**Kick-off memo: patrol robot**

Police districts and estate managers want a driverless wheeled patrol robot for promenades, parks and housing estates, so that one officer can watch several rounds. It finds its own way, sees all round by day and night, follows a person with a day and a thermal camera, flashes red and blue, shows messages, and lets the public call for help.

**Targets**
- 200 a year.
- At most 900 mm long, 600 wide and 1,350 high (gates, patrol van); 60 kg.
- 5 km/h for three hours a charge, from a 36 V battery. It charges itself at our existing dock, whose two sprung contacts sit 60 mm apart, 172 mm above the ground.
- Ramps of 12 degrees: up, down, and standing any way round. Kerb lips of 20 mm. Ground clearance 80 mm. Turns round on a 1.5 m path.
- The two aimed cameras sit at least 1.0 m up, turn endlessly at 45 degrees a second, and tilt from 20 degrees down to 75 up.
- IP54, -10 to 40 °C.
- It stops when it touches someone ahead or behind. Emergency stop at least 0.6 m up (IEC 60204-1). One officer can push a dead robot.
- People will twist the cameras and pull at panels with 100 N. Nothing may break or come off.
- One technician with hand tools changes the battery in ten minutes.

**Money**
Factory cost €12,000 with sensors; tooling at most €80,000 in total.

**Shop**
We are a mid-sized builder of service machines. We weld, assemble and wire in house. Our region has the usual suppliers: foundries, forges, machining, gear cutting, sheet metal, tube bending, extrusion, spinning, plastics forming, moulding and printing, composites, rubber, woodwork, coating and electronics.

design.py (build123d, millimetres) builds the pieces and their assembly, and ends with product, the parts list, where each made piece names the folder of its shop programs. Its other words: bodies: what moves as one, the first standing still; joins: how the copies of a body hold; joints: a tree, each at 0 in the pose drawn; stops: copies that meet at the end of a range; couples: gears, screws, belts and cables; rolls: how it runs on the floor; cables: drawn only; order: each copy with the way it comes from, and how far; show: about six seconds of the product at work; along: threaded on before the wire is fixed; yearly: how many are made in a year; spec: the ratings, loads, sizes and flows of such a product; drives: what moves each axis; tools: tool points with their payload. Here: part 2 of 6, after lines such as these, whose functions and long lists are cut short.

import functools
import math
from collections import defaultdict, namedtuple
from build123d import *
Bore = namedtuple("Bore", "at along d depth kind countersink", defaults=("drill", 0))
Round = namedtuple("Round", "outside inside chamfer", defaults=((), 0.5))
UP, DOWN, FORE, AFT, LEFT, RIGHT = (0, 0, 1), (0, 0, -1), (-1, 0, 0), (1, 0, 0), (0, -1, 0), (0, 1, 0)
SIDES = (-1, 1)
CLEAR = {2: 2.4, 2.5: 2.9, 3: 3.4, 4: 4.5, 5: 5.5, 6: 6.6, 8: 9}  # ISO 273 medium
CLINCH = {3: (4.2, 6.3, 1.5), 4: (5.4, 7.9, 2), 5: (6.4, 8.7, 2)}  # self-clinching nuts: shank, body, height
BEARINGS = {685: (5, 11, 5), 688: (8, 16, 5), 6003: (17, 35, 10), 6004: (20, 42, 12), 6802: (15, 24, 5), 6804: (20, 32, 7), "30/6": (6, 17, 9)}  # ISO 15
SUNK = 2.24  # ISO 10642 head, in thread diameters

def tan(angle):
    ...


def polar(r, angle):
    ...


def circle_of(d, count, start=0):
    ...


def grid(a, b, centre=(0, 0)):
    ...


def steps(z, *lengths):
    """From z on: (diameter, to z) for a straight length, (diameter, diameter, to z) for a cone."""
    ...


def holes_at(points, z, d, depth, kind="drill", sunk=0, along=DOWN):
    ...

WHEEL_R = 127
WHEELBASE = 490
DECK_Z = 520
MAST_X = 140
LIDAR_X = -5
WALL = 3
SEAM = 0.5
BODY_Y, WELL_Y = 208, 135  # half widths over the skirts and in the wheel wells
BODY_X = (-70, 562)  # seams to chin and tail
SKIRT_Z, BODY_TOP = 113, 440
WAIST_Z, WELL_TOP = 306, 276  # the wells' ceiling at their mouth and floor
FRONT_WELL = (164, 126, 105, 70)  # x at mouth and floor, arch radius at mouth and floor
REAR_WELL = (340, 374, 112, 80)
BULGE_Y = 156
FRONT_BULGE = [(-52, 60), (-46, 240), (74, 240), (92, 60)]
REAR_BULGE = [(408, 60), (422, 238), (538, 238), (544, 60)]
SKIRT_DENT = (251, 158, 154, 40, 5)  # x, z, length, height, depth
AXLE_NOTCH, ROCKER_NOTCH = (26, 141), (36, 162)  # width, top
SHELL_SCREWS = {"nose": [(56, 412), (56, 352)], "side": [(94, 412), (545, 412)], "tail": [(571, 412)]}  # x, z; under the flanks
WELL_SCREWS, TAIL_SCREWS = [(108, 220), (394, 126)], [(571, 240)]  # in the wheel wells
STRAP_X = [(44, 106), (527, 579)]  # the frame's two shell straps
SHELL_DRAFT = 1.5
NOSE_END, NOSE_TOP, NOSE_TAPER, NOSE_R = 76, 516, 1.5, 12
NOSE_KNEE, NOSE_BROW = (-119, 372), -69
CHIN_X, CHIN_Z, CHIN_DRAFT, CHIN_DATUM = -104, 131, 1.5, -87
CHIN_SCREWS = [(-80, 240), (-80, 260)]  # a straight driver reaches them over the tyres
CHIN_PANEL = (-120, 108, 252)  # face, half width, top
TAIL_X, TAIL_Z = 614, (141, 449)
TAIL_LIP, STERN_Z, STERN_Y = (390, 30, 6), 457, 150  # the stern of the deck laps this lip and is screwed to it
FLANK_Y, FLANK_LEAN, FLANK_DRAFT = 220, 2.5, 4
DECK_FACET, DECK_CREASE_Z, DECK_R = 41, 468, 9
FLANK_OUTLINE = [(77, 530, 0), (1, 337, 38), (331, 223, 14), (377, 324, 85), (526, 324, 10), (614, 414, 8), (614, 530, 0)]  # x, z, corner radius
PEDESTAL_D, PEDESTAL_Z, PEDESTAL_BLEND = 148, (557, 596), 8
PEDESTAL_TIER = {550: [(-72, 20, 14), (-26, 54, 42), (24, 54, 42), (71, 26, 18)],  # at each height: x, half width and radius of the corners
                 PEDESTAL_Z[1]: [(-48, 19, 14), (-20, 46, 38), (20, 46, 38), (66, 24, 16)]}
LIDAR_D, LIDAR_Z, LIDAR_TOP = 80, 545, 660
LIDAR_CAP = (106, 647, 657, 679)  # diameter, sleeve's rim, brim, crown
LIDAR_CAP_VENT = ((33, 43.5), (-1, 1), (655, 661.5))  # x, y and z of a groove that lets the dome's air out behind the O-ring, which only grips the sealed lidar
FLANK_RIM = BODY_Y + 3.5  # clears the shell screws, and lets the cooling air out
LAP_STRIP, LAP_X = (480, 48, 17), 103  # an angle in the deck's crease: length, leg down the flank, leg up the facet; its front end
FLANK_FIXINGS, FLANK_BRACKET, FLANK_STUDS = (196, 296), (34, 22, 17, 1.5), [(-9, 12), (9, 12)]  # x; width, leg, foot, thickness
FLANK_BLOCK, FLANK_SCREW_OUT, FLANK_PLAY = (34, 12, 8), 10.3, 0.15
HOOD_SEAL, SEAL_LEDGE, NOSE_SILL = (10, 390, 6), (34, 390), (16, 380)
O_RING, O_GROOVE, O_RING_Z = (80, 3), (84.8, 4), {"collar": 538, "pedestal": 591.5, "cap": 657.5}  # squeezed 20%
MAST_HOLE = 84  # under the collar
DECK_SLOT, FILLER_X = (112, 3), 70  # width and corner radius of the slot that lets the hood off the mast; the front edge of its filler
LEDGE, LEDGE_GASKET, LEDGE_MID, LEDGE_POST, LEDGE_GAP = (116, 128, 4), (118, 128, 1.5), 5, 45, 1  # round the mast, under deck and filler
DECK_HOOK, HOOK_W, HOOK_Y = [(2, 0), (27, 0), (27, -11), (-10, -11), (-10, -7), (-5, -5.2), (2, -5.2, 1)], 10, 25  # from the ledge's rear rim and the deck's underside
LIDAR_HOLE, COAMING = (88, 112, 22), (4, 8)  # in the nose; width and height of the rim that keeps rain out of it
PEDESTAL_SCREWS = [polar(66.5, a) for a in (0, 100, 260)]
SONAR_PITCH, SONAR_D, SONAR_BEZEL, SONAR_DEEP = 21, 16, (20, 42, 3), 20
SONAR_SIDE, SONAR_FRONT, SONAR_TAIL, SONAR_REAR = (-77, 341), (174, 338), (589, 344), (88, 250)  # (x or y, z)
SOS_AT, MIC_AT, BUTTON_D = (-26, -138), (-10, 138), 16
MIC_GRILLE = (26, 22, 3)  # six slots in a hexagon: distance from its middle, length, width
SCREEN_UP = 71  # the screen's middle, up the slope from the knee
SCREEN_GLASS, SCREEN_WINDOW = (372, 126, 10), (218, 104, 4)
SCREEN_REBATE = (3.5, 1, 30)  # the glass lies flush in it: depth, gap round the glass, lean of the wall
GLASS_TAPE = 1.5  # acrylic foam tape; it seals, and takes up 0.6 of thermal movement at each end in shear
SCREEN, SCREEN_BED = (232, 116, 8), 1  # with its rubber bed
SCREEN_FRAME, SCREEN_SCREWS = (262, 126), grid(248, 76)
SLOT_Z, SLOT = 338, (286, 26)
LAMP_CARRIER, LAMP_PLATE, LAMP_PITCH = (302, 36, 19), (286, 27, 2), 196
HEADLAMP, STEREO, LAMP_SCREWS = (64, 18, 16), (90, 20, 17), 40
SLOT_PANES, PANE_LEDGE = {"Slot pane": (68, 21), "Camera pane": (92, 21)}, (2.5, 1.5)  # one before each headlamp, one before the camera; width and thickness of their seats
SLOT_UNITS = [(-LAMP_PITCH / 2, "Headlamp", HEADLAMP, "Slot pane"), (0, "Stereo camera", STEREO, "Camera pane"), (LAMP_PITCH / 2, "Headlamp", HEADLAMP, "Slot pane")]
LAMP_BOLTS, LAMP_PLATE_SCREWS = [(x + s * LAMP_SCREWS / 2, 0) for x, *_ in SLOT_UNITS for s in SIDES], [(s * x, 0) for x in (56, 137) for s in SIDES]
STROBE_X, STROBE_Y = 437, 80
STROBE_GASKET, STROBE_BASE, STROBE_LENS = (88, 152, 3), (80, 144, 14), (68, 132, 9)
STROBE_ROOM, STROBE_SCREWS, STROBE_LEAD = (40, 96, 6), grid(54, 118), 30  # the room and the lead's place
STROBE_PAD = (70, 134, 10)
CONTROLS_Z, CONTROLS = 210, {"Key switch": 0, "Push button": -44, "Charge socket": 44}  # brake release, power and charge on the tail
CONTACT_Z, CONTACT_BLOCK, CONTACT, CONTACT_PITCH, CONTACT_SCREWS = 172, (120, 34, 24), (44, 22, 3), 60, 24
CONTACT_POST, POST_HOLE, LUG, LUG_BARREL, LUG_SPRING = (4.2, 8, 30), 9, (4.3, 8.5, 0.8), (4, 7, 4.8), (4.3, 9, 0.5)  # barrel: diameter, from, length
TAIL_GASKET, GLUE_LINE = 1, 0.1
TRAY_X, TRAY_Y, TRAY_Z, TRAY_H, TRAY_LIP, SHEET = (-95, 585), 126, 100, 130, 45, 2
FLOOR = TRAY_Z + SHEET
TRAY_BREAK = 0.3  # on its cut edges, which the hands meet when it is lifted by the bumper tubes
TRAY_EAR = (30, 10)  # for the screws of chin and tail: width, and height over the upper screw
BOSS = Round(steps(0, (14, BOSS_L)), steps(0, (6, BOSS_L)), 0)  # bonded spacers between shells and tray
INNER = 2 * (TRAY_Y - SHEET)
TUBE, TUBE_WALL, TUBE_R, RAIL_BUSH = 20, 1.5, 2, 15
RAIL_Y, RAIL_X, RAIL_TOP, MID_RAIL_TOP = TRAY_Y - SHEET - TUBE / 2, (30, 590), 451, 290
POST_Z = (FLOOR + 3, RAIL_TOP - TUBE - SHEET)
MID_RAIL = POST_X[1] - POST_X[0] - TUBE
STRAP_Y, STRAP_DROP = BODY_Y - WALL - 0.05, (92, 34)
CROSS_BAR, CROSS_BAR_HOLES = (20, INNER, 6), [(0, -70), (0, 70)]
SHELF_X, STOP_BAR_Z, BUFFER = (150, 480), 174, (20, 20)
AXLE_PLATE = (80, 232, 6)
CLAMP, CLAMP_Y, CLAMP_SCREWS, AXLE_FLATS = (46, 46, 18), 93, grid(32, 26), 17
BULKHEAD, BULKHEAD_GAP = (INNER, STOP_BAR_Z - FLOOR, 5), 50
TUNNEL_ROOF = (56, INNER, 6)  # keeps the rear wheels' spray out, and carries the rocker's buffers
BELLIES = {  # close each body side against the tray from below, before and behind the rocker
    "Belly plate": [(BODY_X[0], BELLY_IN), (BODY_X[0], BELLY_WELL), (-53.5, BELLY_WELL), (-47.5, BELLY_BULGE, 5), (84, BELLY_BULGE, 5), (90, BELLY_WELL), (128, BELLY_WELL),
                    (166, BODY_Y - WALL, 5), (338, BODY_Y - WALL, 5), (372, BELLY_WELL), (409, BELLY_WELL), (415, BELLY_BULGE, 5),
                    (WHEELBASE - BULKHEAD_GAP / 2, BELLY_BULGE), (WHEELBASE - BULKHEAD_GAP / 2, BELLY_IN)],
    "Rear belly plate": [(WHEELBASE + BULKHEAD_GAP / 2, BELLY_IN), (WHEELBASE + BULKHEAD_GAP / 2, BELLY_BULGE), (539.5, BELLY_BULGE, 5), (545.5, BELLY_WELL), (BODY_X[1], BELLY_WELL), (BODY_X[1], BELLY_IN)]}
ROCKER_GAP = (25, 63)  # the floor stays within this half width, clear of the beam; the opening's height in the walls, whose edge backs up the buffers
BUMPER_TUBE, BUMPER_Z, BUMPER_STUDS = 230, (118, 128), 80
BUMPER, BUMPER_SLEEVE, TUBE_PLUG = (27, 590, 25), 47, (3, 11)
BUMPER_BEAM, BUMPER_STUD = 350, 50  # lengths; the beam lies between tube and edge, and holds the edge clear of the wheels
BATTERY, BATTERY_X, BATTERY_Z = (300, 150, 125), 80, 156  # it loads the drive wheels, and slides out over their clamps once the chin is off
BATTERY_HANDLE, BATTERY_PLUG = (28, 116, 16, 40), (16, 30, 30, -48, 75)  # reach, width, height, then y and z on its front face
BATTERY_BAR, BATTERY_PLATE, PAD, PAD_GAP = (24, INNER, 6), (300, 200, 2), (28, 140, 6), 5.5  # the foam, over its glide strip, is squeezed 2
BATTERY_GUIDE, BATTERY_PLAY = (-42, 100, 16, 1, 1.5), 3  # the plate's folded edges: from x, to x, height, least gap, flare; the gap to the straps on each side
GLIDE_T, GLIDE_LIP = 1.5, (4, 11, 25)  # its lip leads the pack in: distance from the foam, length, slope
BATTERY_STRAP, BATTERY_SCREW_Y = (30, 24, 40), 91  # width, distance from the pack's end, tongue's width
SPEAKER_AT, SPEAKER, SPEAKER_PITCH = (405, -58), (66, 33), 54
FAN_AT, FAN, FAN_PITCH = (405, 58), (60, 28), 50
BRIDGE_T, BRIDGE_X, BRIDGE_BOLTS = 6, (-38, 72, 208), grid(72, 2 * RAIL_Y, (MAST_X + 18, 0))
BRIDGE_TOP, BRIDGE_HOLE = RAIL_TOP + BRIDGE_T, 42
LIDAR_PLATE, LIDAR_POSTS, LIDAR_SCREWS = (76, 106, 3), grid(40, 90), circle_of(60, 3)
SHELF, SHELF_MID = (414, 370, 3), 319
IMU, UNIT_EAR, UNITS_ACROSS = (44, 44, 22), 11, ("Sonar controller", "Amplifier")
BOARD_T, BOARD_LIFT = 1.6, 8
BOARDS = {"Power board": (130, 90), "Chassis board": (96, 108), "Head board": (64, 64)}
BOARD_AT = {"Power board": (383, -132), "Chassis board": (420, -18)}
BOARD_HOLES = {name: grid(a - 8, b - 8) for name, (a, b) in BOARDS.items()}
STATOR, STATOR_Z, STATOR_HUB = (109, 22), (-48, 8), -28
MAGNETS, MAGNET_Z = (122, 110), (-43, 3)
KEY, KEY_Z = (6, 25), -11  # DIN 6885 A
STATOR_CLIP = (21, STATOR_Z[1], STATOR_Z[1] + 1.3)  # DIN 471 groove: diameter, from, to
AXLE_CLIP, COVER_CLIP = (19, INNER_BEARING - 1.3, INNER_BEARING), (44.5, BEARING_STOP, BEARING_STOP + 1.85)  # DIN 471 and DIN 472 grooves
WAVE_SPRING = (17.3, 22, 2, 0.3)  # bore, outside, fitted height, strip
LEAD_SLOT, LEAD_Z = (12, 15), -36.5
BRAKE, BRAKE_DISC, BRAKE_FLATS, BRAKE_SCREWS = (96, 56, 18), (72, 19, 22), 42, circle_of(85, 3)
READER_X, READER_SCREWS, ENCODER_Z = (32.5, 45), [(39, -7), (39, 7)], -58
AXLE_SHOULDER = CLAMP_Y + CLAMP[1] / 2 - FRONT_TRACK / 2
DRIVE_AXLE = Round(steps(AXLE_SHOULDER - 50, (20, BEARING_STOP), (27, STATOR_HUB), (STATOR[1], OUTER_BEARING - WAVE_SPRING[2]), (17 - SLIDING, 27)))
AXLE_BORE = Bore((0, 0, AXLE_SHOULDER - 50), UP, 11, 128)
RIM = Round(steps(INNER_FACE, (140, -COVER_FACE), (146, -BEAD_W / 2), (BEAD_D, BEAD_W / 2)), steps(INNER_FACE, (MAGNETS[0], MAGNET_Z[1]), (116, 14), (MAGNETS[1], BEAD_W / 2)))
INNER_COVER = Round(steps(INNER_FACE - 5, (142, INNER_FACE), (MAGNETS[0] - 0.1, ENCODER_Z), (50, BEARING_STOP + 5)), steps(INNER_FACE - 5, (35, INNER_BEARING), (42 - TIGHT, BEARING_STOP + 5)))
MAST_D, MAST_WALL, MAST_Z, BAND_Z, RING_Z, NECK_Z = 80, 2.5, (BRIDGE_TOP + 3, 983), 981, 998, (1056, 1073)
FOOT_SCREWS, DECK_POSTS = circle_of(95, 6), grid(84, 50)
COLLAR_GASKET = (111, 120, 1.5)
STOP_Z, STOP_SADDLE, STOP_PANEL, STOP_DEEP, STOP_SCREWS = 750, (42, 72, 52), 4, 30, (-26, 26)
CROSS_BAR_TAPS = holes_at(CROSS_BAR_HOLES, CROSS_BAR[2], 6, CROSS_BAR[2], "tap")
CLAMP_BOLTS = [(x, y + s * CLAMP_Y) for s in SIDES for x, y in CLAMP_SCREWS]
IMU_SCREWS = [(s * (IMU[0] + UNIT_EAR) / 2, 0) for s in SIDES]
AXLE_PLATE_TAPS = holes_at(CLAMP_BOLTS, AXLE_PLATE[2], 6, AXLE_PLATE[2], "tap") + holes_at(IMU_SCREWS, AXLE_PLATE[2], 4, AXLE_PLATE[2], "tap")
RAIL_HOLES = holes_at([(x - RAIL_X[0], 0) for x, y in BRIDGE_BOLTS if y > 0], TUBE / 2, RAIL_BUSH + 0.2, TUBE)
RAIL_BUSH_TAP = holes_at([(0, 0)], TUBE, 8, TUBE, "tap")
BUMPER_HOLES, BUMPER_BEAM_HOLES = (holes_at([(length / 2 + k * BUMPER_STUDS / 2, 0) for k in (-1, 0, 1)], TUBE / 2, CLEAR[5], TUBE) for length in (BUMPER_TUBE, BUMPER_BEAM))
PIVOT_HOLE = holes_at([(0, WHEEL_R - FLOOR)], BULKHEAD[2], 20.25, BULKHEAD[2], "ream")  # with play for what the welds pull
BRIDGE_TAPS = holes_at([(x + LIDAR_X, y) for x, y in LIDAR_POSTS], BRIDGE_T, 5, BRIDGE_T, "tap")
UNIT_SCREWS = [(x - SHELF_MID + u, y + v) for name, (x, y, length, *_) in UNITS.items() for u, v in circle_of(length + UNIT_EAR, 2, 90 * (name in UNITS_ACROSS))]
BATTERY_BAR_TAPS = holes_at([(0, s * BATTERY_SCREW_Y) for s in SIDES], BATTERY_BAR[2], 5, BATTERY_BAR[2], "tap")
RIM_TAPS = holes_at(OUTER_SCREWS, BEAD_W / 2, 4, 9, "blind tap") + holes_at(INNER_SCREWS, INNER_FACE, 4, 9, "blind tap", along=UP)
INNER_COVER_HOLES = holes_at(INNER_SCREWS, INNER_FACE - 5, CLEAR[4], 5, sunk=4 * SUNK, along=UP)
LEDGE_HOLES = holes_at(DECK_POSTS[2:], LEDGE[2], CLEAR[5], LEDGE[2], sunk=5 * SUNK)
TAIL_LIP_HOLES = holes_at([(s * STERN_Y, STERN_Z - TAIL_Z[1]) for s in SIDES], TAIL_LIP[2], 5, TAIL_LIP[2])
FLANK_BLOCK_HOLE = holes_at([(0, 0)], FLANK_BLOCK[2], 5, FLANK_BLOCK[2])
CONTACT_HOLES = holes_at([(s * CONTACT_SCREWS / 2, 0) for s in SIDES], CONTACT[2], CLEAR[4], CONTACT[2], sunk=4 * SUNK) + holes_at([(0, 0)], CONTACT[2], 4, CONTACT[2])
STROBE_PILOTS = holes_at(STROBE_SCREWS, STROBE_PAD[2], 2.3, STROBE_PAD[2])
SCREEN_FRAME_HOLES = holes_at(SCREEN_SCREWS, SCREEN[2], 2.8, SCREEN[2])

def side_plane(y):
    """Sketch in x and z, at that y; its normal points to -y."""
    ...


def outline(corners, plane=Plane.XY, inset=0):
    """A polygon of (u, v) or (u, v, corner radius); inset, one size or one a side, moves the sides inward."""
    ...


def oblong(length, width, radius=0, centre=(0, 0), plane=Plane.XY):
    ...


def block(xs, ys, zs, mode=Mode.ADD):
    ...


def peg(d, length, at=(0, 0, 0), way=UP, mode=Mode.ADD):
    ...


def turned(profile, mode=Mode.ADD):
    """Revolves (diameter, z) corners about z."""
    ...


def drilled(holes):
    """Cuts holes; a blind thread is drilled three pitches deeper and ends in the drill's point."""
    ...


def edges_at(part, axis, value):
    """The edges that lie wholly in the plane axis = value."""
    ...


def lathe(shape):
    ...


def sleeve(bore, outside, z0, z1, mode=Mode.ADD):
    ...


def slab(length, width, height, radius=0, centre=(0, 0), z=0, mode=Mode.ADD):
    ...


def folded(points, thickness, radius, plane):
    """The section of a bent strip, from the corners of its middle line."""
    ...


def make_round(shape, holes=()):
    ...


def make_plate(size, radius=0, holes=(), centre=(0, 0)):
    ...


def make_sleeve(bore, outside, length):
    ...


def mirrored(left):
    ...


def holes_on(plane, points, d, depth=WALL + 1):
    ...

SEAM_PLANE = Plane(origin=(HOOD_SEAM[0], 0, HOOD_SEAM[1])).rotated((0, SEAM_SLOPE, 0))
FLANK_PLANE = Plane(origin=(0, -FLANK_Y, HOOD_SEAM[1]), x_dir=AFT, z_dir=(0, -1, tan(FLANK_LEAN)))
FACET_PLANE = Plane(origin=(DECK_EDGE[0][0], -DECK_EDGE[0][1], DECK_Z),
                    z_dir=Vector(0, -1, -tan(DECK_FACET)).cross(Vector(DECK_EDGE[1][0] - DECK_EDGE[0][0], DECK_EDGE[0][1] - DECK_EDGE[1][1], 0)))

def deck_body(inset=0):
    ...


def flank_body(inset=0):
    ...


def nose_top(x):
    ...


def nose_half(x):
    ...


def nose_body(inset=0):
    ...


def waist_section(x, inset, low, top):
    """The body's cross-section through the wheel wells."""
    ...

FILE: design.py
@functools.cache
def chin_body(inset=0):
    face, half, top = CHIN_PANEL
    low = CHIN_Z - 15
    with BuildPart() as body:
        loft([waist_section(x, inset + (CHIN_DATUM - x) * tan(CHIN_DRAFT), low, WAIST_Z + 25) for x in (BODY_X[0] + 10, CHIN_X + inset)], ruled=True)
        fillet([e for e in edges_at(body, "x", CHIN_X + inset) if low + 1 < e.center().Z < WAIST_Z + 24], 8 - inset)
        panel = [(-half, low), (-half, top, 14), (half, top, 14), (half, low)]
        loft([outline(panel, Plane.YZ.offset(x), [1.1 * inset - (x - face) * tan(25), 1.3 * inset - (x - face) * tan(40), 1.1 * inset - (x - face) * tan(25), 0]) for x in (CHIN_X + 5, face + inset)], ruled=True)
        fillet([e for e in edges_at(body, "x", face + inset) if e.center().Z > low + 1], 7 - inset)
    return body.part


@functools.cache
def tail_body(inset=0):
    low, top = TAIL_Z[0] - 15, TAIL_Z[1] + 15
    with BuildPart() as body:
        loft([waist_section(x, inset + (x - STRAP_X[1][1]) * tan(SHELL_DRAFT), low, top) for x in (BODY_X[1] - 10, TAIL_X - inset)], ruled=True)
        fillet([e for e in edges_at(body, "x", TAIL_X - inset) if low + 1 < e.center().Z < top - 1], 10 - inset)
    return body.part


@functools.cache
def side_body(inset=0):
    """The left side of the lower body, with its two wheel wells."""
    mouth, floor, low = BODY_Y - inset, WELL_Y - inset, SKIRT_Z - 15
    deep = BODY_Y - WELL_Y
    with BuildPart() as body:
        block((BODY_X[0] - 40, BODY_X[1] + 40), (-mouth, 15 - WELL_Y), (low - 20, BODY_TOP + 15))
        for (x0, x1, r0, r1), far in ((FRONT_WELL, BODY_X[0] - 60), (REAR_WELL, BODY_X[1] + 60)):
            sections = []
            for y in (mouth + 1, floor):
                f = (BODY_Y - y) / deep
                x, z = x0 + f * (x1 - x0), WAIST_Z + f * (WELL_TOP - WAIST_Z)
                grown = [-inset * math.hypot(1, (x1 - x0) / deep), -inset * math.hypot(1, (WAIST_Z - WELL_TOP) / deep), 0, 0]
                sections.append(outline([(x, 0), (x, z, r0 + f * (r1 - r0)), (far, z), (far, 0)], side_plane(-y), grown))
            loft(sections, ruled=True, mode=Mode.SUBTRACT)
        within = lambda edges: [e for e in edges if BODY_X[0] - 30 < e.center().X < BODY_X[1] + 30 and low < e.center().Z < BODY_TOP]
        fillet(within(edges_at(body, "y", -mouth)), 8 - inset)
        fillet(within(edges_at(body, "y", -floor)), 10 + inset)
        for corners, radius in ((FRONT_BULGE, 16), (REAR_BULGE, 52)):
            shape = [(x, z, radius * (z > low)) for x, z in corners]
            loft([outline(shape, side_plane(-y), 1.04 * inset - (BULGE_Y - y) * tan(16)) for y in (floor - 1, BULGE_Y - inset)], ruled=True)
        fillet(within(edges_at(body, "y", inset - BULGE_Y)), 8 - inset)
        x, z, length, height, depth = SKIRT_DENT
        spread = lambda d: 2 * (math.sqrt(2) * inset - d)
        loft([oblong(length + spread(d), height + spread(d), height, (x, z), side_plane(d - BODY_Y)) for d in (-1, depth + inset)], ruled=True, mode=Mode.SUBTRACT)
        fillet(edges_at(body, "y", depth + inset - BODY_Y), 4 + inset)
        fillet(body.faces().sort_by(Axis.Y)[0].inner_wires()[0].edges(), 7 - inset)
        block((BODY_X[0] - 15, BODY_X[1] + 15), (-BODY_Y - 1, 0), (low, BODY_TOP + 20), Mode.INTERSECT)
    return body.part


@functools.cache
def pedestal_body(inset=0):
    with BuildPart() as body:
        turned([(0, NOSE_TOP - 5 - inset), (PEDESTAL_D - 2 * inset, NOSE_TOP - 5 - inset), (PEDESTAL_D + 4 - 2 * inset, PEDESTAL_Z[0] - inset, 7 - inset), (0, PEDESTAL_Z[0] - inset)])
        split(bisect_by=Plane(origin=(NOSE_BROW + 6 - LIDAR_X, 0, NOSE_TOP), z_dir=(-1, 0, -tan(35))).offset(-inset), keep=Keep.BOTTOM)
        loft([outline(half + [(x, -y, r) for x, y, r in half[::-1]], Plane.XY.offset(z - inset), inset) for z, half in PEDESTAL_TIER.items()], ruled=True)
        tier = [f for f in body.faces() if f.center().Z > PEDESTAL_Z[0] + 5]
        fillet([e for f in tier for e in f.edges() if e.center().Z < PEDESTAL_Z[0] + 1], PEDESTAL_BLEND + inset)
        fillet(edges_at(body, "z", PEDESTAL_Z[1] - inset), 4 - inset)
    return body.part


# ---- Shells: formed ABS, trimmed on the router
TOP_PLANE = Plane(origin=(0, 0, nose_top(0))).rotated((0, -SHELL_DRAFT, 0))
SLOPE = Vector(NOSE_BROW - NOSE_KNEE[0], 0, nose_top(NOSE_BROW) - NOSE_KNEE[1]).normalized()
SCREEN_PLANE = Plane(origin=Vector(NOSE_KNEE[0], 0, NOSE_KNEE[1]) + SLOPE * SCREEN_UP, x_dir=LEFT, z_dir=Vector(LEFT).cross(SLOPE)).offset(-SCREEN_REBATE[0])
SLOT_PLANE = Plane(origin=(NOSE_KNEE[0], 0, SLOT_Z), x_dir=LEFT, z_dir=FORE)
CONTROLS_PLANE = Plane(origin=(TAIL_X, 0, CONTROLS_Z), x_dir=RIGHT, z_dir=AFT)
CONTACT_PLANE = Plane(origin=(TAIL_X, 0, CONTACT_Z), x_dir=RIGHT, z_dir=AFT)
CONTACT_STUDS = [(s * CONTACT_PITCH / 2, 0) for s in SIDES]
CONTACT_BOLTS = [(x + k * CONTACT_SCREWS / 2, y) for x, y in CONTACT_STUDS for k in SIDES]


def wall_plane(x, half, z, side, taper):
    """On a side wall that widens toward the rear by the angle taper; y of the plane points up."""
    normal = Vector(-tan(taper), side, 0)
    return Plane(origin=(x, side * half, z), x_dir=Vector(UP).cross(normal), z_dir=normal)


def tail_half(x, half=BODY_Y):
    return half + (STRAP_X[1][1] - x) * tan(SHELL_DRAFT)


def chin_half(x):
    return WELL_Y + (x - CHIN_DATUM) * tan(CHIN_DRAFT)


NOSE_SONARS = ([wall_plane(SONAR_SIDE[0], nose_half(SONAR_SIDE[0]), SONAR_SIDE[1], s, NOSE_TAPER) for s in SIDES]
               + [Plane(origin=(NOSE_KNEE[0], s * SONAR_FRONT[0], SONAR_FRONT[1]), x_dir=LEFT, z_dir=FORE) for s in SIDES])
TAIL_SONARS = [wall_plane(SONAR_TAIL[0], tail_half(SONAR_TAIL[0]), SONAR_TAIL[1], s, -SHELL_DRAFT) for s in SIDES]
REAR_SONARS = [Plane(origin=(TAIL_X, s * SONAR_REAR[0], SONAR_REAR[1]), x_dir=RIGHT, z_dir=AFT) for s in SIDES]
SONAR_EYES = [(0, s * SONAR_PITCH / 2) for s in SIDES]
STROBE_BOLTS = [(STROBE_X + x, s * STROBE_Y + y) for s in SIDES for x, y in STROBE_SCREWS]
STERN_HOLES = [Bore((TAIL_X, s * STERN_Y, STERN_Z), FORE, 5, WALL) for s in SIDES]
DECK_HOLES = holes_at([(STROBE_X, s * (STROBE_Y - STROBE_LEAD)) for s in SIDES], DECK_Z, CLEAR[6], WALL) + holes_at(STROBE_BOLTS, DECK_Z, CLEAR[3], WALL) + STERN_HOLES
NOSE_HOLES = ([h for plane in NOSE_SONARS for h in holes_on(plane, SONAR_EYES, SONAR_D)]
              + holes_on(TOP_PLANE, [SOS_AT], BUTTON_D + 0.2) + holes_on(TOP_PLANE, [(LIDAR_X + x, y) for x, y in PEDESTAL_SCREWS], 4)
              + [Bore((x, s * nose_half(x), z), (0, -s, 0), 6, WALL + 1) for s in SIDES for x, z in SHELL_SCREWS["nose"]])
TAIL_HOLES = ([h for plane in TAIL_SONARS + REAR_SONARS for h in holes_on(plane, SONAR_EYES, SONAR_D)]
              + holes_on(CONTROLS_PLANE, [(y, 0) for y in CONTROLS.values()], BUTTON_D + 0.2) + holes_on(CONTACT_PLANE, CONTACT_BOLTS, CLEAR[4]) + holes_on(CONTACT_PLANE, CONTACT_STUDS, POST_HOLE)
              + [Bore((x, s * tail_half(x), z), (0, -s, 0), 6, WALL + 1) for s in SIDES for x, z in SHELL_SCREWS["tail"]]
              + [Bore((x, s * tail_half(x, WELL_Y), z), (0, -s, 0), 5, WALL + 1) for s in SIDES for x, z in TAIL_SCREWS])
CHIN_HOLES = [Bore((x, s * chin_half(x), z), (0, -s, 0), 5, WALL + 1) for s in SIDES for x, z in CHIN_SCREWS]


def fixing_planes(side):
    """On the body side, where the flank's lower rim points at it: x runs along that rim, y up behind the flank."""
    a, b = (Vector(x, side * BODY_Y, z) for x, z, _ in FLANK_OUTLINE[1:3])
    planes = [Plane(origin=a + (b - a) * ((x - a.X) / (b.X - a.X)), x_dir=(a - b) * side, z_dir=(0, side, 0)) for x in FLANK_FIXINGS]
    return [Plane(plane.location * Pos(0, (BODY_Y - FLANK_Y) * tan(FLANK_DRAFT) - FLANK_PLAY)) for plane in planes]


UNDER_RIM = Rot(-FLANK_DRAFT, 0, 0) * Pos(0, 0, FLANK_SCREW_OUT) * Rot(90, 0, 0)  # from a fixing's plane to its screw; z points out of the rim


def flank_holes(side):
    return [hole for plane in fixing_planes(side) for hole in holes_on(Plane(plane.location * UNDER_RIM), [(0, 0)], CLEAR[4])]


def side_holes(side):
    return ([Bore((x, side * BODY_Y, z), (0, -side, 0), 6, WALL + 1) for x, z in SHELL_SCREWS["side"]]
            + [Bore((x, side * WELL_Y, z), (0, -side, 0), 5, WALL + 1) for x, z in WELL_SCREWS]
            + [hole for plane in fixing_planes(side) for hole in holes_on(plane, FLANK_STUDS, 5)])


def skin(body, xs, ys, zs):
    """The wall of a body, trimmed to a box."""
    add(body())
    add(body(WALL), mode=Mode.SUBTRACT)
    block(xs, ys, zs, Mode.INTERSECT)


def deck_slot():
    """Length, width, corner radius and middle of the slot from the mast to the deck's front edge."""
    length = MAST_X - FILLER_X + 10
    return length, *DECK_SLOT, (MAST_X - length / 2, 0)


def make_deck():
    with BuildPart() as deck:
        add(deck_body())
        add(deck_body(WALL), mode=Mode.SUBTRACT)
        with Locations(SEAM_PLANE):
            Box(700, 600, 200, align=(Align.MIN, Align.CENTER, Align.MIN), mode=Mode.INTERSECT)
        extrude(oblong(*deck_slot(), Plane.XY.offset(DECK_Z)), WALL + 1, both=True, mode=Mode.SUBTRACT)
        drilled(DECK_HOLES + holes_at([(MAST_X, 0)], DECK_Z, MAST_HOLE, WALL))
    return deck.part


@functools.cache
def make_left_flank():
    with BuildPart() as flank:
        skin(flank_body, (-10, TAIL_X + 10), (-FLANK_Y - 30, -FLANK_RIM), (0, DECK_Z))
        split(bisect_by=SEAM_PLANE.offset(-SEAM), keep=Keep.BOTTOM)
        drilled(flank_holes(-1))
    return flank.part


def make_right_flank():
    return mirrored(make_left_flank())


def side_cuts():
    """What is routed out of a body side: the corner that the nose takes, and the notches for the axles."""
    far = BODY_X[0] - 12
    cuts = [[(far, WAIST_Z - 3), (NOSE_END + SEAM, WAIST_Z - 3, 3.5), (NOSE_END + SEAM, BODY_TOP + 12), (far, BODY_TOP + 12)]]
    for x, (width, top) in ((0, AXLE_NOTCH), (WHEELBASE, ROCKER_NOTCH)):
        cuts.append([(x - width / 2, SKIRT_Z - 12), (x + width / 2, SKIRT_Z - 12), (x + width / 2, top, 12), (x - width / 2, top, 12)])
    return cuts


@functools.cache
def make_left_side():
    with BuildPart() as side:
        skin(side_body, BODY_X, (-BODY_Y - 1, WALL + 1 - WELL_Y), (SKIRT_Z, BODY_TOP))
        for corners in side_cuts():
            extrude(outline(corners, Plane.XZ), BODY_Y + 1, mode=Mode.SUBTRACT)
        drilled(side_holes(-1))
    return side.part


def make_right_side():
    return mirrored(make_left_side())


def grille_slots():
    reach, length, width = MIC_GRILLE
    with BuildSketch(TOP_PLANE) as sketch:
        with Locations(MIC_AT):
            with PolarLocations(reach, 6):
                SlotOverall(length, width, rotation=90)
    return sketch.sketch


def make_nose():
    with BuildPart() as nose:
        skin(nose_body, (NOSE_KNEE[0] - 1, NOSE_END), (-FLANK_Y, FLANK_Y), (WAIST_Z, DECK_Z))
        for window in (oblong(*SCREEN_WINDOW, plane=SCREEN_PLANE), oblong(*SLOT, SLOT[1], plane=SLOT_PLANE), oblong(*LIDAR_HOLE, (LIDAR_X, 0), TOP_PLANE), grille_slots()):
            extrude(window, WALL + 1, both=True, mode=Mode.SUBTRACT)
        drilled(NOSE_HOLES)
    return nose.part


def make_chin():
    with BuildPart() as chin:
        skin(chin_body, (CHIN_PANEL[0] - 1, BODY_X[0] - SEAM), (-FLANK_Y, FLANK_Y), (CHIN_Z, WAIST_Z - SEAM))
        drilled(CHIN_HOLES)
    return chin.part


def make_tail():
    with BuildPart() as tail:
        skin(tail_body, (BODY_X[1] + SEAM, TAIL_X + 1), (-FLANK_Y, FLANK_Y), TAIL_Z)
        drilled(TAIL_HOLES)
    return tail.part


# ---- Fittings on the shells
def o_ring_groove(name):
    sleeve(O_RING[0], O_GROOVE[0], O_RING_Z[name] - O_GROOVE[1] / 2, O_RING_Z[name] + O_GROOVE[1] / 2, Mode.SUBTRACT)


def make_pedestal():
    foot = Plane(origin=(0, 0, nose_top(LIDAR_X)), x_dir=TOP_PLANE.x_dir, z_dir=TOP_PLANE.z_dir)
    with BuildPart() as pedestal:
        add(pedestal_body())
        add(pedestal_body(WALL), mode=Mode.SUBTRACT)
        peg(O_GROOVE[0] + 5, 7.5, (0, 0, O_RING_Z["pedestal"] - 4.5))
        peg(LIDAR_D + 1.2, 30, (0, 0, PEDESTAL_Z[1] - 20), mode=Mode.SUBTRACT)
        o_ring_groove("pedestal")
        with BuildSketch(Plane.XY.offset(NOSE_TOP - 4)):  # screw bosses
            for x, y in PEDESTAL_SCREWS:
                SlotCenterPoint((1.1 * x, 1.1 * y), (x, y), 10)
        extrude(amount=16)
        add(pedestal_body(), mode=Mode.INTERSECT)
        split(bisect_by=foot)
        drilled([Bore(tuple(foot.from_local_coords(p)), tuple(foot.z_dir), 2.8, 16) for p in PEDESTAL_SCREWS])
    return pedestal.part


def make_lidar_cap():
    d, rim, brim, crown = LIDAR_CAP
    r, bore = d / 2, LIDAR_D / 2 + 0.15
    with BuildPart() as cap:
        with BuildSketch(Plane.XZ):
            with BuildLine():
                Polyline((0, crown), (0, crown - 4), (bore - 6, crown - 9), (bore - 6, LIDAR_TOP), (bore, LIDAR_TOP), (bore, rim), (bore + 2, rim), (bore + 3, brim - 4), (r - 2, brim))
                ThreePointArc((r - 2, brim), (r, brim + 3), (r - 2, brim + 7))
                TangentArc((0, crown), (r - 2, brim + 7), tangent=(1, 0))
            make_face()
        revolve(axis=Axis.Z)
        o_ring_groove("cap")
        block(*LIDAR_CAP_VENT, Mode.SUBTRACT)
    return cap.part


def make_lidar():
    with BuildPart() as lidar:
        lathe(Round(steps(0, (LIDAR_D, LIDAR_TOP - LIDAR_Z))))
        drilled(holes_at(LIDAR_SCREWS, 0, 4, 9, along=UP))
    return lidar.part


def make_lidar_plate():
    t = LIDAR_PLATE[2]
    return make_plate(LIDAR_PLATE, 12, holes_at(LIDAR_POSTS, t, CLEAR[5], t) + holes_at(LIDAR_SCREWS, t, CLEAR[4], t) + holes_at([(0, 0)], t, 24, t))


def make_sonar():
    with BuildPart() as sonar:
        slab(*SONAR_BEZEL, SONAR_BEZEL[0])
        fillet(edges_at(sonar, "z", SONAR_BEZEL[2]), 1)
        for eye in SONAR_EYES:
            peg(SONAR_D, SONAR_DEEP, (*eye, 0), DOWN)
        with BuildSketch(Plane.XY.offset(SONAR_BEZEL[2])):
            with Locations(SONAR_EYES):
                Circle(7.5)
                Circle(5.5, mode=Mode.SUBTRACT)
        extrude(amount=-1.5, mode=Mode.SUBTRACT)
    return sonar.part


def make_screen_frame():
    with BuildPart() as frame:
        slab(*SCREEN_FRAME, SCREEN[2], 4)
        slab(SCREEN[0] + 2.4, SCREEN[1] + 2.4, SCREEN[2], mode=Mode.SUBTRACT)
        drilled(SCREEN_FRAME_HOLES)
    return frame.part


def make_screen_gasket():
    with BuildPart() as gasket:
        slab(*SCREEN[:2], SCREEN_BED, 2)
        slab(*SCREEN_WINDOW[:2], SCREEN_BED, SCREEN_WINDOW[2], mode=Mode.SUBTRACT)
    return gasket.part


def make_glass_tape():
    with BuildPart() as tape:
        slab(SCREEN_GLASS[0] - 1, SCREEN_GLASS[1] - 1, GLASS_TAPE, SCREEN_GLASS[2])
        slab(*SCREEN_WINDOW[:2], GLASS_TAPE, SCREEN_WINDOW[2], mode=Mode.SUBTRACT)
    return tape.part


def make_screen_bracket():
    with BuildPart() as bracket:
        slab(SCREEN_FRAME[0], SCREEN[1] - 16, SHEET, 4)
        slab(SCREEN[0] - 40, SCREEN[1] - 56, SHEET, 8, mode=Mode.SUBTRACT)
        drilled(holes_at(SCREEN_SCREWS, SHEET, 4, SHEET))
    return bracket.part


def make_lamp_carrier():
    """z runs from the nose's inner face into the robot. Its black face fills the slot; each lamp and the camera has a room and a pane of its own, so no light crosses over."""
    depth, (ledge, seat) = LAMP_CARRIER[2], PANE_LEDGE
    with BuildPart() as carrier:
        slab(*LAMP_CARRIER[:2], 2, 8)
        slab(*LAMP_PLATE[:2], depth, 10)
        slab(SLOT[0] - 0.6, SLOT[1] - 0.6, -WALL, SLOT[1])
        for x, _, unit, pane in SLOT_UNITS:
            length, height = SLOT_PANES[pane]
            slab(unit[0] + 2, unit[1] + 2, depth, 4, (x, 0), seat, Mode.SUBTRACT)
            slab(length - 2 * ledge, height - 2 * ledge, seat, height, (x, 0), mode=Mode.SUBTRACT)
            slab(length + 0.6, height + 0.6, -WALL, height, (x, 0), mode=Mode.SUBTRACT)
        drilled(holes_at(LAMP_PLATE_SCREWS, depth, 2.8, 13))
    return carrier.part


def make_lamp_plate():
    """Carries and cools both lamps and the camera; with four screws out, it comes off the carrier's back with them."""
    t = LAMP_PLATE[2]
    return make_plate(LAMP_PLATE, 10, holes_at(LAMP_BOLTS, t, CLEAR[3], t) + holes_at(LAMP_PLATE_SCREWS, t, 4, t) + holes_at([(x, 0) for x, *_ in SLOT_UNITS], t, 12, t))


def make_slot_unit(size, lenses):
    """A headlamp or the stereo camera, standing on its back."""
    with BuildPart() as unit:
        slab(*size[:2], size[2] - 2, 4)
        for x in lenses:
            peg(12, size[2], (x, 0, 0))
        drilled(holes_at([(s * LAMP_SCREWS / 2, 0) for s in SIDES], 0, 3, 7, along=UP))
    return unit.part


def make_strobe_frame(size, hole):
    """The gasket under a strobe, and the pad bonded under the deck for its screws."""
    with BuildPart() as frame:
        slab(*size, (size[0] - 56) / 2)
        slab(*STROBE_ROOM[:2], size[2], 6, mode=Mode.SUBTRACT)
        drilled(holes_at(STROBE_SCREWS, size[2], hole, size[2]))
    return frame.part


def make_strobe_gasket():
    return make_strobe_frame(STROBE_GASKET, 4)


def make_strobe_pad():
    return make_strobe_frame(STROBE_PAD, STROBE_PILOTS[0].d)


def make_strobe_base():
    length, width, height = STROBE_BASE
    with BuildPart() as base:
        loft([oblong(length - d, width - d, 12 - d / 2, plane=Plane.XY.offset(z)) for z, d in ((0, 0), (4, 0), (6, 5), (height, 7))], ruled=True)
        slab(*STROBE_ROOM, 6, mode=Mode.SUBTRACT)
        drilled(holes_at(STROBE_SCREWS, height, CLEAR[3], height))
    return base.part

def make_strobe_lens():
    height = STROBE_LENS[2]
    with BuildPart() as lens:
        slab(*STROBE_LENS, 7)
        fillet(edges_at(lens, "z", height), 3)
        with Locations((0, 0, height)):
            with GridLocations(11, 12, 5, 9):  # a lenslet over each LED
                Cone(4.8, 2, 1.2, align=(Align.CENTER, Align.CENTER, Align.MIN))
        drilled(holes_at(STROBE_SCREWS, height, CLEAR[3], height))
        drilled(holes_at(STROBE_SCREWS, height, 6.5, 3))
    return lens.part


def make_deck_filler():
    """On the mast's axis, like the ledge and its gasket."""
    (width, radius), front = DECK_SLOT, FILLER_X - MAST_X
    half = width / 2 - SEAM
    with BuildPart() as filler:
        extrude(outline([(front, -half), (-SEAM, -half, radius), (-SEAM, half, radius), (front, half)]), WALL)
        drilled(holes_at([(0, 0)], WALL, MAST_HOLE, WALL) + holes_at(DECK_POSTS[:2], WALL, CLEAR[5], WALL))
    return filler.part


def make_ledge():
    t = LEDGE[2]
    return make_plate(LEDGE, 3, holes_at([(0, 0)], t, MAST_D + 2, t) + holes_at(DECK_POSTS[:2], t, CLEAR[5], t) + LEDGE_HOLES, (LEDGE_MID, 0))


def make_ledge_gasket():
    t = LEDGE_GASKET[2]
    return make_plate(LEDGE_GASKET, 3, holes_at([(0, 0)], t, MAST_D, t) + holes_at(DECK_POSTS[:2], t, 10.5, t), (LEDGE_MID, 0))


def make_deck_hook():
    with BuildPart() as hook:
        extrude(outline(DECK_HOOK), HOOK_W)
    return hook.part


def make_tail_lip():
    return make_plate(TAIL_LIP, 3, TAIL_LIP_HOLES)


def make_coaming():
    (length, width, radius), (rim, height) = LIDAR_HOLE, COAMING
    with BuildPart() as coaming:
        slab(length + 2 * rim, width + 2 * rim, height, radius + rim)
        slab(length, width, height, radius, mode=Mode.SUBTRACT)
    return coaming.part


def make_contact_block(thickness=CONTACT_BLOCK[2], bolt=5, post=POST_HOLE):
    return make_plate((*CONTACT_BLOCK[:2], thickness), 6, holes_at(CONTACT_BOLTS, thickness, bolt, thickness) + holes_at(CONTACT_STUDS, thickness, post, thickness))


def make_contact_gasket():
    """Squeezed, it closes round the screws and posts."""
    return make_contact_block(TAIL_GASKET, 4.2, CONTACT_POST[1])


def make_collar_gasket():
    return make_sleeve(*COLLAR_GASKET)


def make_hood_seal():
    return make_plate(HOOD_SEAL, 1)


def make_seal_ledge():
    """x = 0 is over the front axle; the hole clears the pedestal's rear screw."""
    return make_plate((*SEAL_LEDGE, WALL), 1, holes_at([(LIDAR_X + PEDESTAL_SCREWS[0][0], 0)], WALL, 10, WALL), (NOSE_END + HOOD_SEAL[0] - SEAL_LEDGE[0] / 2, 0))


def make_nose_sill():
    return make_plate((*NOSE_SILL, WALL), 1)


def make_contact():
    return make_plate(CONTACT, 4, CONTACT_HOLES)


def make_ring_terminal():
    (bore, outside, t), (d, start, length) = LUG, LUG_BARREL
    with BuildPart() as terminal:
        peg(outside, t)
        block((-0.4 * d, 0.4 * d), (0, start + 0.6), (0, t))
        peg(d, length, (0, start, d / 2 - 0.1), RIGHT)
        peg(d - 2 * t, length, (0, start, d / 2 + 0.1), RIGHT, Mode.SUBTRACT)
        peg(bore, t, mode=Mode.SUBTRACT)
    return terminal.part


def make_shell_boss():
    return make_round(BOSS)


def make_belly_plate(name):
    with BuildPart() as plate:
        extrude(outline(BELLIES[name]), WALL)
    return plate.part


def make_lap_strip():
    """x runs along the crease; z = 0 lies on the flank."""
    (length, down, up), m, angle = LAP_STRIP, WALL / 2, FLANK_PLANE.z_dir.get_angle(FACET_PLANE.z_dir)
    with BuildPart() as strip:
        extrude(folded([(-down, m), (-m * tan(angle / 2), m), Vector(up, m).rotate(Axis.Z, angle)], WALL, DECK_R - 2 * WALL + 0.5, Plane.YZ), length / 2, both=True)
    return strip.part


def make_flank_bracket():
    """The slot in its foot takes up the shells' scatter."""
    width, leg, foot, t = FLANK_BRACKET
    m = t / 2
    with BuildPart() as bracket:
        extrude(folded([(leg, m), (m * tan(FLANK_DRAFT) - m / polar(1, FLANK_DRAFT)[0], m), Vector(-m, foot).rotate(Axis.Z, -FLANK_DRAFT)], t, t, Plane.YZ), width / 2, both=True)
        extrude(oblong(10, CLEAR[4], CLEAR[4], plane=Plane(UNDER_RIM)), 2 * t, both=True, mode=Mode.SUBTRACT)
        drilled(holes_at(FLANK_STUDS, t, 4, t))
    return bracket.part


def make_flank_block():
    return make_plate(FLANK_BLOCK, 2, FLANK_BLOCK_HOLE)


def make_slot_pane(name):
    return make_plate((*SLOT_PANES[name], WALL), SLOT[1])


def make_button():
    with BuildPart() as button:
        turned([(0, -26), (BUTTON_D, -26), (BUTTON_D, 0), (19, 0), (17, 2), (12.6, 2), (12.6, 1), (12, 1), (12, 2.3), (0, 2.3)])
    return button.part


def make_key_switch():
    with BuildPart() as switch:
        add(make_button())
        slab(1.5, 8, 15, z=-12, mode=Mode.SUBTRACT)
    return switch.part


def make_charge_socket():
    with BuildPart() as socket:
        turned([(0, -16), (BUTTON_D, -16), (BUTTON_D, 0), (19, 0), (19, 2), (BUTTON_D, 2), (BUTTON_D, 8), (13, 8), (13, 0), (0, 0)])
        for p in circle_of(6, 3):
            peg(1.5, 6, (*p, 0))
    return socket.part


def make_stop_button():
    with BuildPart() as button:
        turned([(0, -STOP_DEEP), (22, -STOP_DEEP), (22, 0), (29.5, 0), (29.5, 11), (20, 11), (20, 20), (40, 22), (40, 37, 6), (0, 39)])
    return button.part


# ---- Frame
def vent_slots(centre, d):
    with BuildSketch() as sketch:
        for k in range(-3, 4):
            with Locations((centre[0] + 7.5 * k, centre[1])):
                SlotOverall(math.sqrt(d * d - (15 * k) ** 2), 4, rotation=90)
    return sketch.sketch


BATTERY_SCREWS = grid(BATTERY[0] - 2 * BATTERY_STRAP[1], 2 * BATTERY_SCREW_Y, (BATTERY_X, 0))
WALL_NUTS, STRAP_NUTS = WELL_SCREWS + CHIN_SCREWS + TAIL_SCREWS, sum(SHELL_SCREWS.values(), [])
SPEAKER_STUDS, FAN_STUDS = grid(SPEAKER_PITCH, SPEAKER_PITCH, SPEAKER_AT), grid(FAN_PITCH, FAN_PITCH, FAN_AT)


def tray_sheet():
    """As the laser cuts it, folded."""
    (x0, x1), m = TRAY_X, SHEET / 2
    lip = TRAY_Y - 8
    with BuildPart() as tray:
        extrude(folded([(m - TRAY_Y, TRAY_H), (m - TRAY_Y, m), (TRAY_Y - m, m), (TRAY_Y - m, TRAY_H)], SHEET, SHEET, Plane.YZ.offset(x0 + 5)), x1 - x0 - 10, dir=AFT)
        extrude(folded([(x0 + m, TRAY_LIP), (x0 + m, m), (x1 - m, m), (x1 - m, TRAY_LIP)], SHEET, SHEET, Plane.XZ), lip, both=True)
        for s in SIDES:
            for end, inward, (_, z) in ((x0 + 5, 1, CHIN_SCREWS[-1]), (x1 - 5, -1, TAIL_SCREWS[-1])):
                block((end, end + inward * TRAY_EAR[0]), (s * TRAY_Y, s * (TRAY_Y - SHEET)), (TRAY_H, z - TRAY_Z + TRAY_EAR[1]))
            block((WHEELBASE - BULKHEAD_GAP / 2, WHEELBASE + BULKHEAD_GAP / 2), (s * ROCKER_GAP[0], s * (TRAY_Y + 1)), (-1, ROCKER_GAP[1]), Mode.SUBTRACT)
        for centre, d in ((SPEAKER_AT, 54), (FAN_AT, 54)):
            extrude(vent_slots(centre, d), SHEET, mode=Mode.SUBTRACT)
        drilled(holes_at(CLAMP_BOLTS + IMU_SCREWS, SHEET, 8, SHEET) + holes_at(SPEAKER_STUDS + FAN_STUDS, SHEET, 4, SHEET)
                + [Bore((x, s * TRAY_Y, z - TRAY_Z), (0, -s, 0), d, SHEET) for s in SIDES for x, z, d in [(0, WHEEL_R, 23)] + [(*p, CLINCH[4][0]) for p in WALL_NUTS]]
                + [Bore((x, k * BUMPER_STUDS / 2, z - TRAY_Z), (-s, 0, 0), CLEAR[5], SHEET) for x, z, s in zip(TRAY_X, BUMPER_Z, SIDES) for k in (-1, 0, 1)])
    return tray.part


def make_tray():
    """Its cut edges are broken on both sides; only the small holes for clinch nuts and studs stay square."""
    with BuildPart() as tray:
        add(tray_sheet())
        cut_faces = tray.faces().filter_by(lambda face: 2 * face.area / face.outer_wire().length < SHEET)
        rims = [e for face in cut_faces for e in face.edges() if abs(e.length - SHEET) > 1e-3]
        chamfer([e for e in rims if not e.is_closed or round(2 * e.radius, 1) > CLEAR[5]], TRAY_BREAK)
    return tray.part


def make_tube(length, holes=(), size=TUBE, wall=TUBE_WALL, radius=TUBE_R):
    with BuildPart() as tube:
        extrude(oblong(size, size, radius, plane=Plane.YZ), length)
        extrude(oblong(size - 2 * wall, size - 2 * wall, radius - wall, plane=Plane.YZ), length, mode=Mode.SUBTRACT)
        if holes:
            drilled(holes)
    return tube.part


def make_post():
    return make_tube(POST_Z[1] - POST_Z[0])


def make_top_rail():
    return make_tube(RAIL_X[1] - RAIL_X[0], RAIL_HOLES)


def make_rail_bush():
    return make_sleeve(RAIL_BUSH_TAP[0].d, RAIL_BUSH, TUBE)


def make_mid_rail():
    return make_tube(MID_RAIL)


def make_bumper_tube():
    return make_tube(BUMPER_TUBE, BUMPER_HOLES)


def make_bumper_beam():
    return make_tube(BUMPER_BEAM, BUMPER_BEAM_HOLES)


def make_tube_plug():
    head, deep = TUBE_PLUG
    inside = TUBE - 2 * TUBE_WALL + 0.08  # over its ribs, as they are squeezed
    with BuildPart() as plug:
        slab(TUBE, TUBE, head, TUBE_R)
        fillet(edges_at(plug, "z", head), 1.2)
        slab(inside, inside, -deep, 1.5)
        slab(inside - 4, inside - 4, -deep, 1, mode=Mode.SUBTRACT)
    return plug.part


def make_shell_strap(span, drop):
    """Lies on the posts and reaches out to the shells; z = 0 is its upper face."""
    m = SHEET / 2
    with BuildPart() as strap:
        extrude(folded([(m - STRAP_Y, -drop), (m - STRAP_Y, -m), (STRAP_Y - m, -m), (STRAP_Y - m, -drop)], SHEET, SHEET, Plane.YZ.offset(span[0])), span[1] - span[0], dir=AFT)
        drilled([Bore((x, s * STRAP_Y, z - RAIL_TOP + TUBE), (0, -s, 0), CLINCH[5][0], SHEET) for x, z in STRAP_NUTS if span[0] < x < span[1] for s in SIDES])
    return strap.part


def make_front_strap():
    return make_shell_strap(STRAP_X[0], STRAP_DROP[0])


def make_rear_strap():
    return make_shell_strap(STRAP_X[1], STRAP_DROP[1])


def make_cross_bar():
    return make_plate(CROSS_BAR, 0, CROSS_BAR_TAPS)


def make_tunnel_roof():
    return make_plate(TUNNEL_ROOF, 0, CROSS_BAR_TAPS)


def make_battery_bar():
    return make_plate(BATTERY_BAR, 0, BATTERY_BAR_TAPS)


def make_battery_plate():
    """Notched over the axle clamps. Between the straps its edges are folded up into a funnel, which steers the pack into the rear strap."""
    t, (x0, x1, height, gap, flare) = BATTERY_PLATE[2], BATTERY_GUIDE
    half, length, m = BATTERY[1] / 2 + gap, x1 - x0, t / 2
    with BuildPart() as plate:
        slab(*BATTERY_PLATE, 8)
        for s in SIDES:
            guide = Plane.XY.shift_origin((x1, s * half, 0)).rotated((0, 0, -s * flare))
            slab(CLAMP[0] + 6, CLAMP[1] + 6, t, 4, (-BATTERY_X, s * CLAMP_Y), mode=Mode.SUBTRACT)
            extrude(oblong(length + 6, 40, 1, (-length / 2, s * 14), guide), t, mode=Mode.SUBTRACT)
            extrude(folded([(-s * 10, m), (s * m, m), (s * m, t + height)], t, t, Plane(guide.origin, guide.y_dir, guide.x_dir)), length, dir=-guide.x_dir)
        drilled(holes_at([(x - BATTERY_X, y) for x, y in BATTERY_SCREWS], t, 6, t))
    return plate.part


def make_axle_plate():
    return make_plate(AXLE_PLATE, 4, AXLE_PLATE_TAPS)


def make_bulkhead():
    width, height, t = BULKHEAD
    with BuildPart() as bulkhead:
        slab(width, height, t, centre=(0, height / 2))
        chamfer(bulkhead.edges().filter_by(Axis.Z).group_by(Axis.Y)[0], 4)
        drilled(PIVOT_HOLE)
    return bulkhead.part


CLAMP_GAP, CLAMP_SLOT = 20.1, CLAMP[2] - (WHEEL_R - AXLE_FLATS / 2 - FLOOR - AXLE_PLATE[2])
CLAMP_HOLES = holes_at(CLAMP_SCREWS, CLAMP[2], CLEAR[6], CLAMP[2])


def make_axle_clamp():
    """Two of these squeeze the axle's flats; their faces stay 2 apart."""
    with BuildPart() as clamp:
        slab(*CLAMP, 4)
        slab(CLAMP_GAP, CLAMP[1], CLAMP_SLOT, z=CLAMP[2] - CLAMP_SLOT, mode=Mode.SUBTRACT)
        drilled(CLAMP_HOLES)
    return clamp.part


def make_bridge():
    front, shoulder, back = BRIDGE_X
    half = [(front, 55, 8), (shoulder - 30, 55, 20), (shoulder, INNER / 2, 8), (back, INNER / 2, 8)]
    with BuildPart() as bridge:
        extrude(outline(half + [(x, -y, r) for x, y, r in half[::-1]]), BRIDGE_T)
        drilled(BRIDGE_TAPS + holes_at(BRIDGE_BOLTS, BRIDGE_T, CLEAR[8], BRIDGE_T) + holes_at([(MAST_X + x, y) for x, y in FOOT_SCREWS], BRIDGE_T, CLEAR[6], BRIDGE_T)
                + holes_at([(MAST_X, 0), (LIDAR_X, 0)], BRIDGE_T, BRIDGE_HOLE, BRIDGE_T))
    return bridge.part


def make_battery_strap():
    """Over the pack near its end, with a tongue folded down behind it; the slots in its feet let that tongue be pushed up to the pack."""
    (width, back, tongue), m = BATTERY_STRAP, SHEET / 2
    top, side, foot = PAD_GAP + BATTERY[2] + m, BATTERY[1] / 2 + BATTERY_PLAY + m, BATTERY_SCREW_Y + 9
    with BuildPart() as strap:
        extrude(folded([(-foot, m), (-side, m), (-side, top), (side, top), (side, m), (foot, m)], SHEET, SHEET, Plane.YZ), width / 2, both=True)
        extrude(folded([(0, top), (back + 0.3 + m, top), (back + 0.3 + m, top - 20)], SHEET, SHEET, Plane.XZ), tongue / 2, both=True)
        for s in SIDES:
            slab(CLEAR[5] + 4, CLEAR[5], SHEET, CLEAR[5], (0, s * BATTERY_SCREW_Y), mode=Mode.SUBTRACT)
    return strap.part


def make_battery_pad():
    return make_plate(PAD, 3)


def make_glide_strip():
    (ahead, length, slope), m = GLIDE_LIP, GLIDE_T / 2
    knee = Vector(-PAD[0] / 2 - ahead, m)
    with BuildPart() as strip:
        extrude(folded([(PAD[0] / 2, m), knee, knee + Vector(polar(length, 180 - slope))], GLIDE_T, 2 * GLIDE_T, Plane.XZ), PAD[1] / 2, both=True)
    return strip.part


def make_battery():
    front = -BATTERY[0] / 2
    with BuildPart() as battery:
        slab(*BATTERY)
        fillet(battery.edges(), 4)
        reach, width, height, z = BATTERY_HANDLE
        extrude(folded([(front, -width / 2), (front - reach, -width / 2), (front - reach, width / 2), (front, width / 2)], 4, 8, Plane.XY.offset(z)), height, dir=UP)
        reach, width, height, y, z = BATTERY_PLUG
        slab(reach, width, height, centre=(front - reach / 2, y), z=z)
    return battery.part


SHELF_BOLTS = [(x - SHELF_MID, y) for x in SHELF_X for _, y in CROSS_BAR_HOLES]
SHELF_POSTS = {name: [(x - SHELF_MID + u, y + v) for u, v in BOARD_HOLES[name]] for name, (x, y) in BOARD_AT.items()}


def make_shelf():
    t = SHELF[2]
    return make_plate(SHELF, 10, holes_at(UNIT_SCREWS, t, CLINCH[4][0], t) + holes_at(SHELF_BOLTS, t, CLEAR[6], t) + holes_at(sum(SHELF_POSTS.values(), []), t, CLINCH[3][0], t))


def make_board(name):
    return make_plate((*BOARDS[name], BOARD_T), 0, holes_at(BOARD_HOLES[name], BOARD_T, 3.2, BOARD_T))


def make_unit(length, width, height, fins=0):
    """A cased electronic unit with two screw ears; its sockets stand in a row at each end of the top."""
    with BuildPart() as unit:
        slab(length, width, height - 5, 2)
        slab(length + 2 * UNIT_EAR, width - 10, 2, 3)
        for s in SIDES:
            slab(12, width - 8, height, centre=(s * (length / 2 - 8), 0))
        for k in range(fins):
            slab(length - 36, 3, height, centre=(0, (k - (fins - 1) / 2) * 13))
        drilled(holes_at([(s * (length + UNIT_EAR) / 2, 0) for s in SIDES], 2, CLEAR[4], 2))
    return unit.part


def make_bumper():
    """A rubber safety edge on its rail, with two studs and a sleeve for its lead; z points away from the robot."""
    depth, length, height = BUMPER
    with BuildPart() as bumper:
        extrude(outline([(-height / 2, 0), (height / 2, 0), (height / 2, depth, 8), (-height / 2, depth, 8)], Plane.YZ), length / 2, both=True)
        for s in SIDES:
            peg(5, BUMPER_STUD, (s * BUMPER_STUDS / 2, 0, 0), DOWN)
        peg(5.4, BUMPER_SLEEVE, way=DOWN)
    return bumper.part


def make_speaker():
    size, height = SPEAKER
    with BuildPart() as speaker:
        slab(size, size, 3, 6)
        turned([(0, 0), (60, 0), (60, 5), (40, 18), (44, 18), (44, height), (0, height)])
        turned([(0, 0), (56, 0), (18, 12), (0, 9)], Mode.SUBTRACT)
        drilled(holes_at(grid(SPEAKER_PITCH, SPEAKER_PITCH), 3, CLEAR[4], 3))
    return speaker.part


def make_fan_frame():
    size, height = FAN
    with BuildPart() as frame:
        slab(size, size, height, 4)
        peg(size - 3, height, mode=Mode.SUBTRACT)
        slab(size, 4, 3)
        slab(4, size, 3)
        peg(26, 4)
        peg(8, 20)
        drilled(holes_at(grid(FAN_PITCH, FAN_PITCH), height, CLEAR[4], height))
    return frame.part


def make_fan_rotor():
    with BuildPart() as rotor:
        turned([(8.1, 4.5), (26, 4.5), (26, 25), (0, 25), (0, 20.1), (8.1, 20.1)])
        with Locations((0, 0, 15)):
            with PolarLocations(18.5, 7):
                Box(16, 1.2, 15, rotation=(35, 0, 0))
    return rotor.part


# ---- Drive wheel
def make_drive_axle():
    with BuildPart() as axle:
        lathe(DRIVE_AXLE)
        for groove, *span in (STATOR_CLIP, AXLE_CLIP):
            sleeve(groove, groove + 2, *span, Mode.SUBTRACT)
        r, z = AXLE_BORE.d / 2, AXLE_BORE.at[2]
        turned([(0, z), (2 * r, z), (2 * r, z + AXLE_BORE.depth), (0, z + AXLE_BORE.depth + r * tan(20))], Mode.SUBTRACT)
        for s in SIDES:
            block((-10, 10), (s * AXLE_FLATS / 2, s * 11), (z, AXLE_SHOULDER), Mode.SUBTRACT)
        extrude(oblong(*KEY, KEY[0], (0, KEY_Z), Plane.YZ.offset(STATOR[1] / 2 - 3.5)), 5, mode=Mode.SUBTRACT)
        extrude(oblong(*LEAD_SLOT, LEAD_SLOT[0], (0, LEAD_Z), Plane.YZ), 15, mode=Mode.SUBTRACT)
    return axle.part


def make_stator():
    (d, bore), (z0, z1) = STATOR, STATOR_Z
    with BuildPart() as stator:
        turned([(bore, STATOR_HUB), (70, STATOR_HUB), (70, z0), (d - 6, z0), (d - 6, MAGNET_Z[0]), (d, MAGNET_Z[0]), (d, MAGNET_Z[1]), (d - 6, MAGNET_Z[1]), (d - 6, z1), (bore, z1)])
        sleeve(BRAKE[0] + 0.1, d - 6, z1, z1 + 2)  # centres the brake
        with Locations((0, 0, sum(MAGNET_Z) / 2)):
            with PolarLocations(d / 2, 27):  # slots between the teeth
                Box(5, 2.5, MAGNET_Z[1] - MAGNET_Z[0], mode=Mode.SUBTRACT)
        block((0, bore / 2 + 2.8), (-KEY[0] / 2, KEY[0] / 2), (z0, z1), Mode.SUBTRACT)
        drilled(holes_at(BRAKE_SCREWS, z1, 4, 9) + holes_at([(22, -3.6)], z1, 10, 40) + holes_at(READER_SCREWS, z0, 3, 6, along=UP))
    return stator.part


def make_brake():
    (d, bore, height), z = BRAKE, STATOR_Z[1]
    with BuildPart() as brake:
        sleeve(bore, d, z, z + height)
        sleeve(bore - 1, BRAKE_DISC[0] + 2, BRAKE_DISC[1] - 0.1, BRAKE_DISC[2] + 0.1, Mode.SUBTRACT)
        drilled(holes_at(BRAKE_SCREWS, z + height, CLEAR[4], height))
        drilled(holes_at(BRAKE_SCREWS, z + height, 8, 4.5))
    return brake.part


def make_brake_disc():
    d, z0, z1 = BRAKE_DISC
    with BuildPart() as disc:
        sleeve(46.4, d, z0, z1)
        for s in SIDES:
            block((-15, 15), (s * (BRAKE_FLATS / 2 + 0.15), s * 25), (z0, z1))
        chamfer(disc.faces().sort_by(Axis.Z)[-1].inner_wires()[0].edges(), 0.8)
    return disc.part


def make_encoder_reader():
    with BuildPart() as reader:
        block(READER_X, (-11, 11), (STATOR_Z[0] - 8, STATOR_Z[0]))
        drilled(holes_at(READER_SCREWS, STATOR_Z[0] - 8, CLEAR[3], 8, sunk=3 * SUNK, along=UP))
    return reader.part


def make_rim():
    return make_round(RIM, RIM_TAPS)


def make_inner_cover():
    with BuildPart() as cover:
        lathe(INNER_COVER)
        sleeve(BEARINGS[6004][1] - 1, *COVER_CLIP, Mode.SUBTRACT)
        drilled(INNER_COVER_HOLES)
    return cover.part


def make_wave_spring():
    """Three waves, pressed 1.5 flatter than it is sold; its crests are drawn 0.1 into the bearing's ring."""
    bore, outside, height, t = WAVE_SPRING
    rise = (height + 0.1 - t) / 2
    rims = [Edge.make_spline([(*polar(d / 2, a), rise + polar(rise, 3 * a)[0]) for a in range(0, 360, 15)], periodic=True) for d in (bore, outside)]
    with BuildPart() as spring:
        add(Solid.extrude(Face.make_surface_from_curves(*rims), (0, 0, t)))
    return spring.part
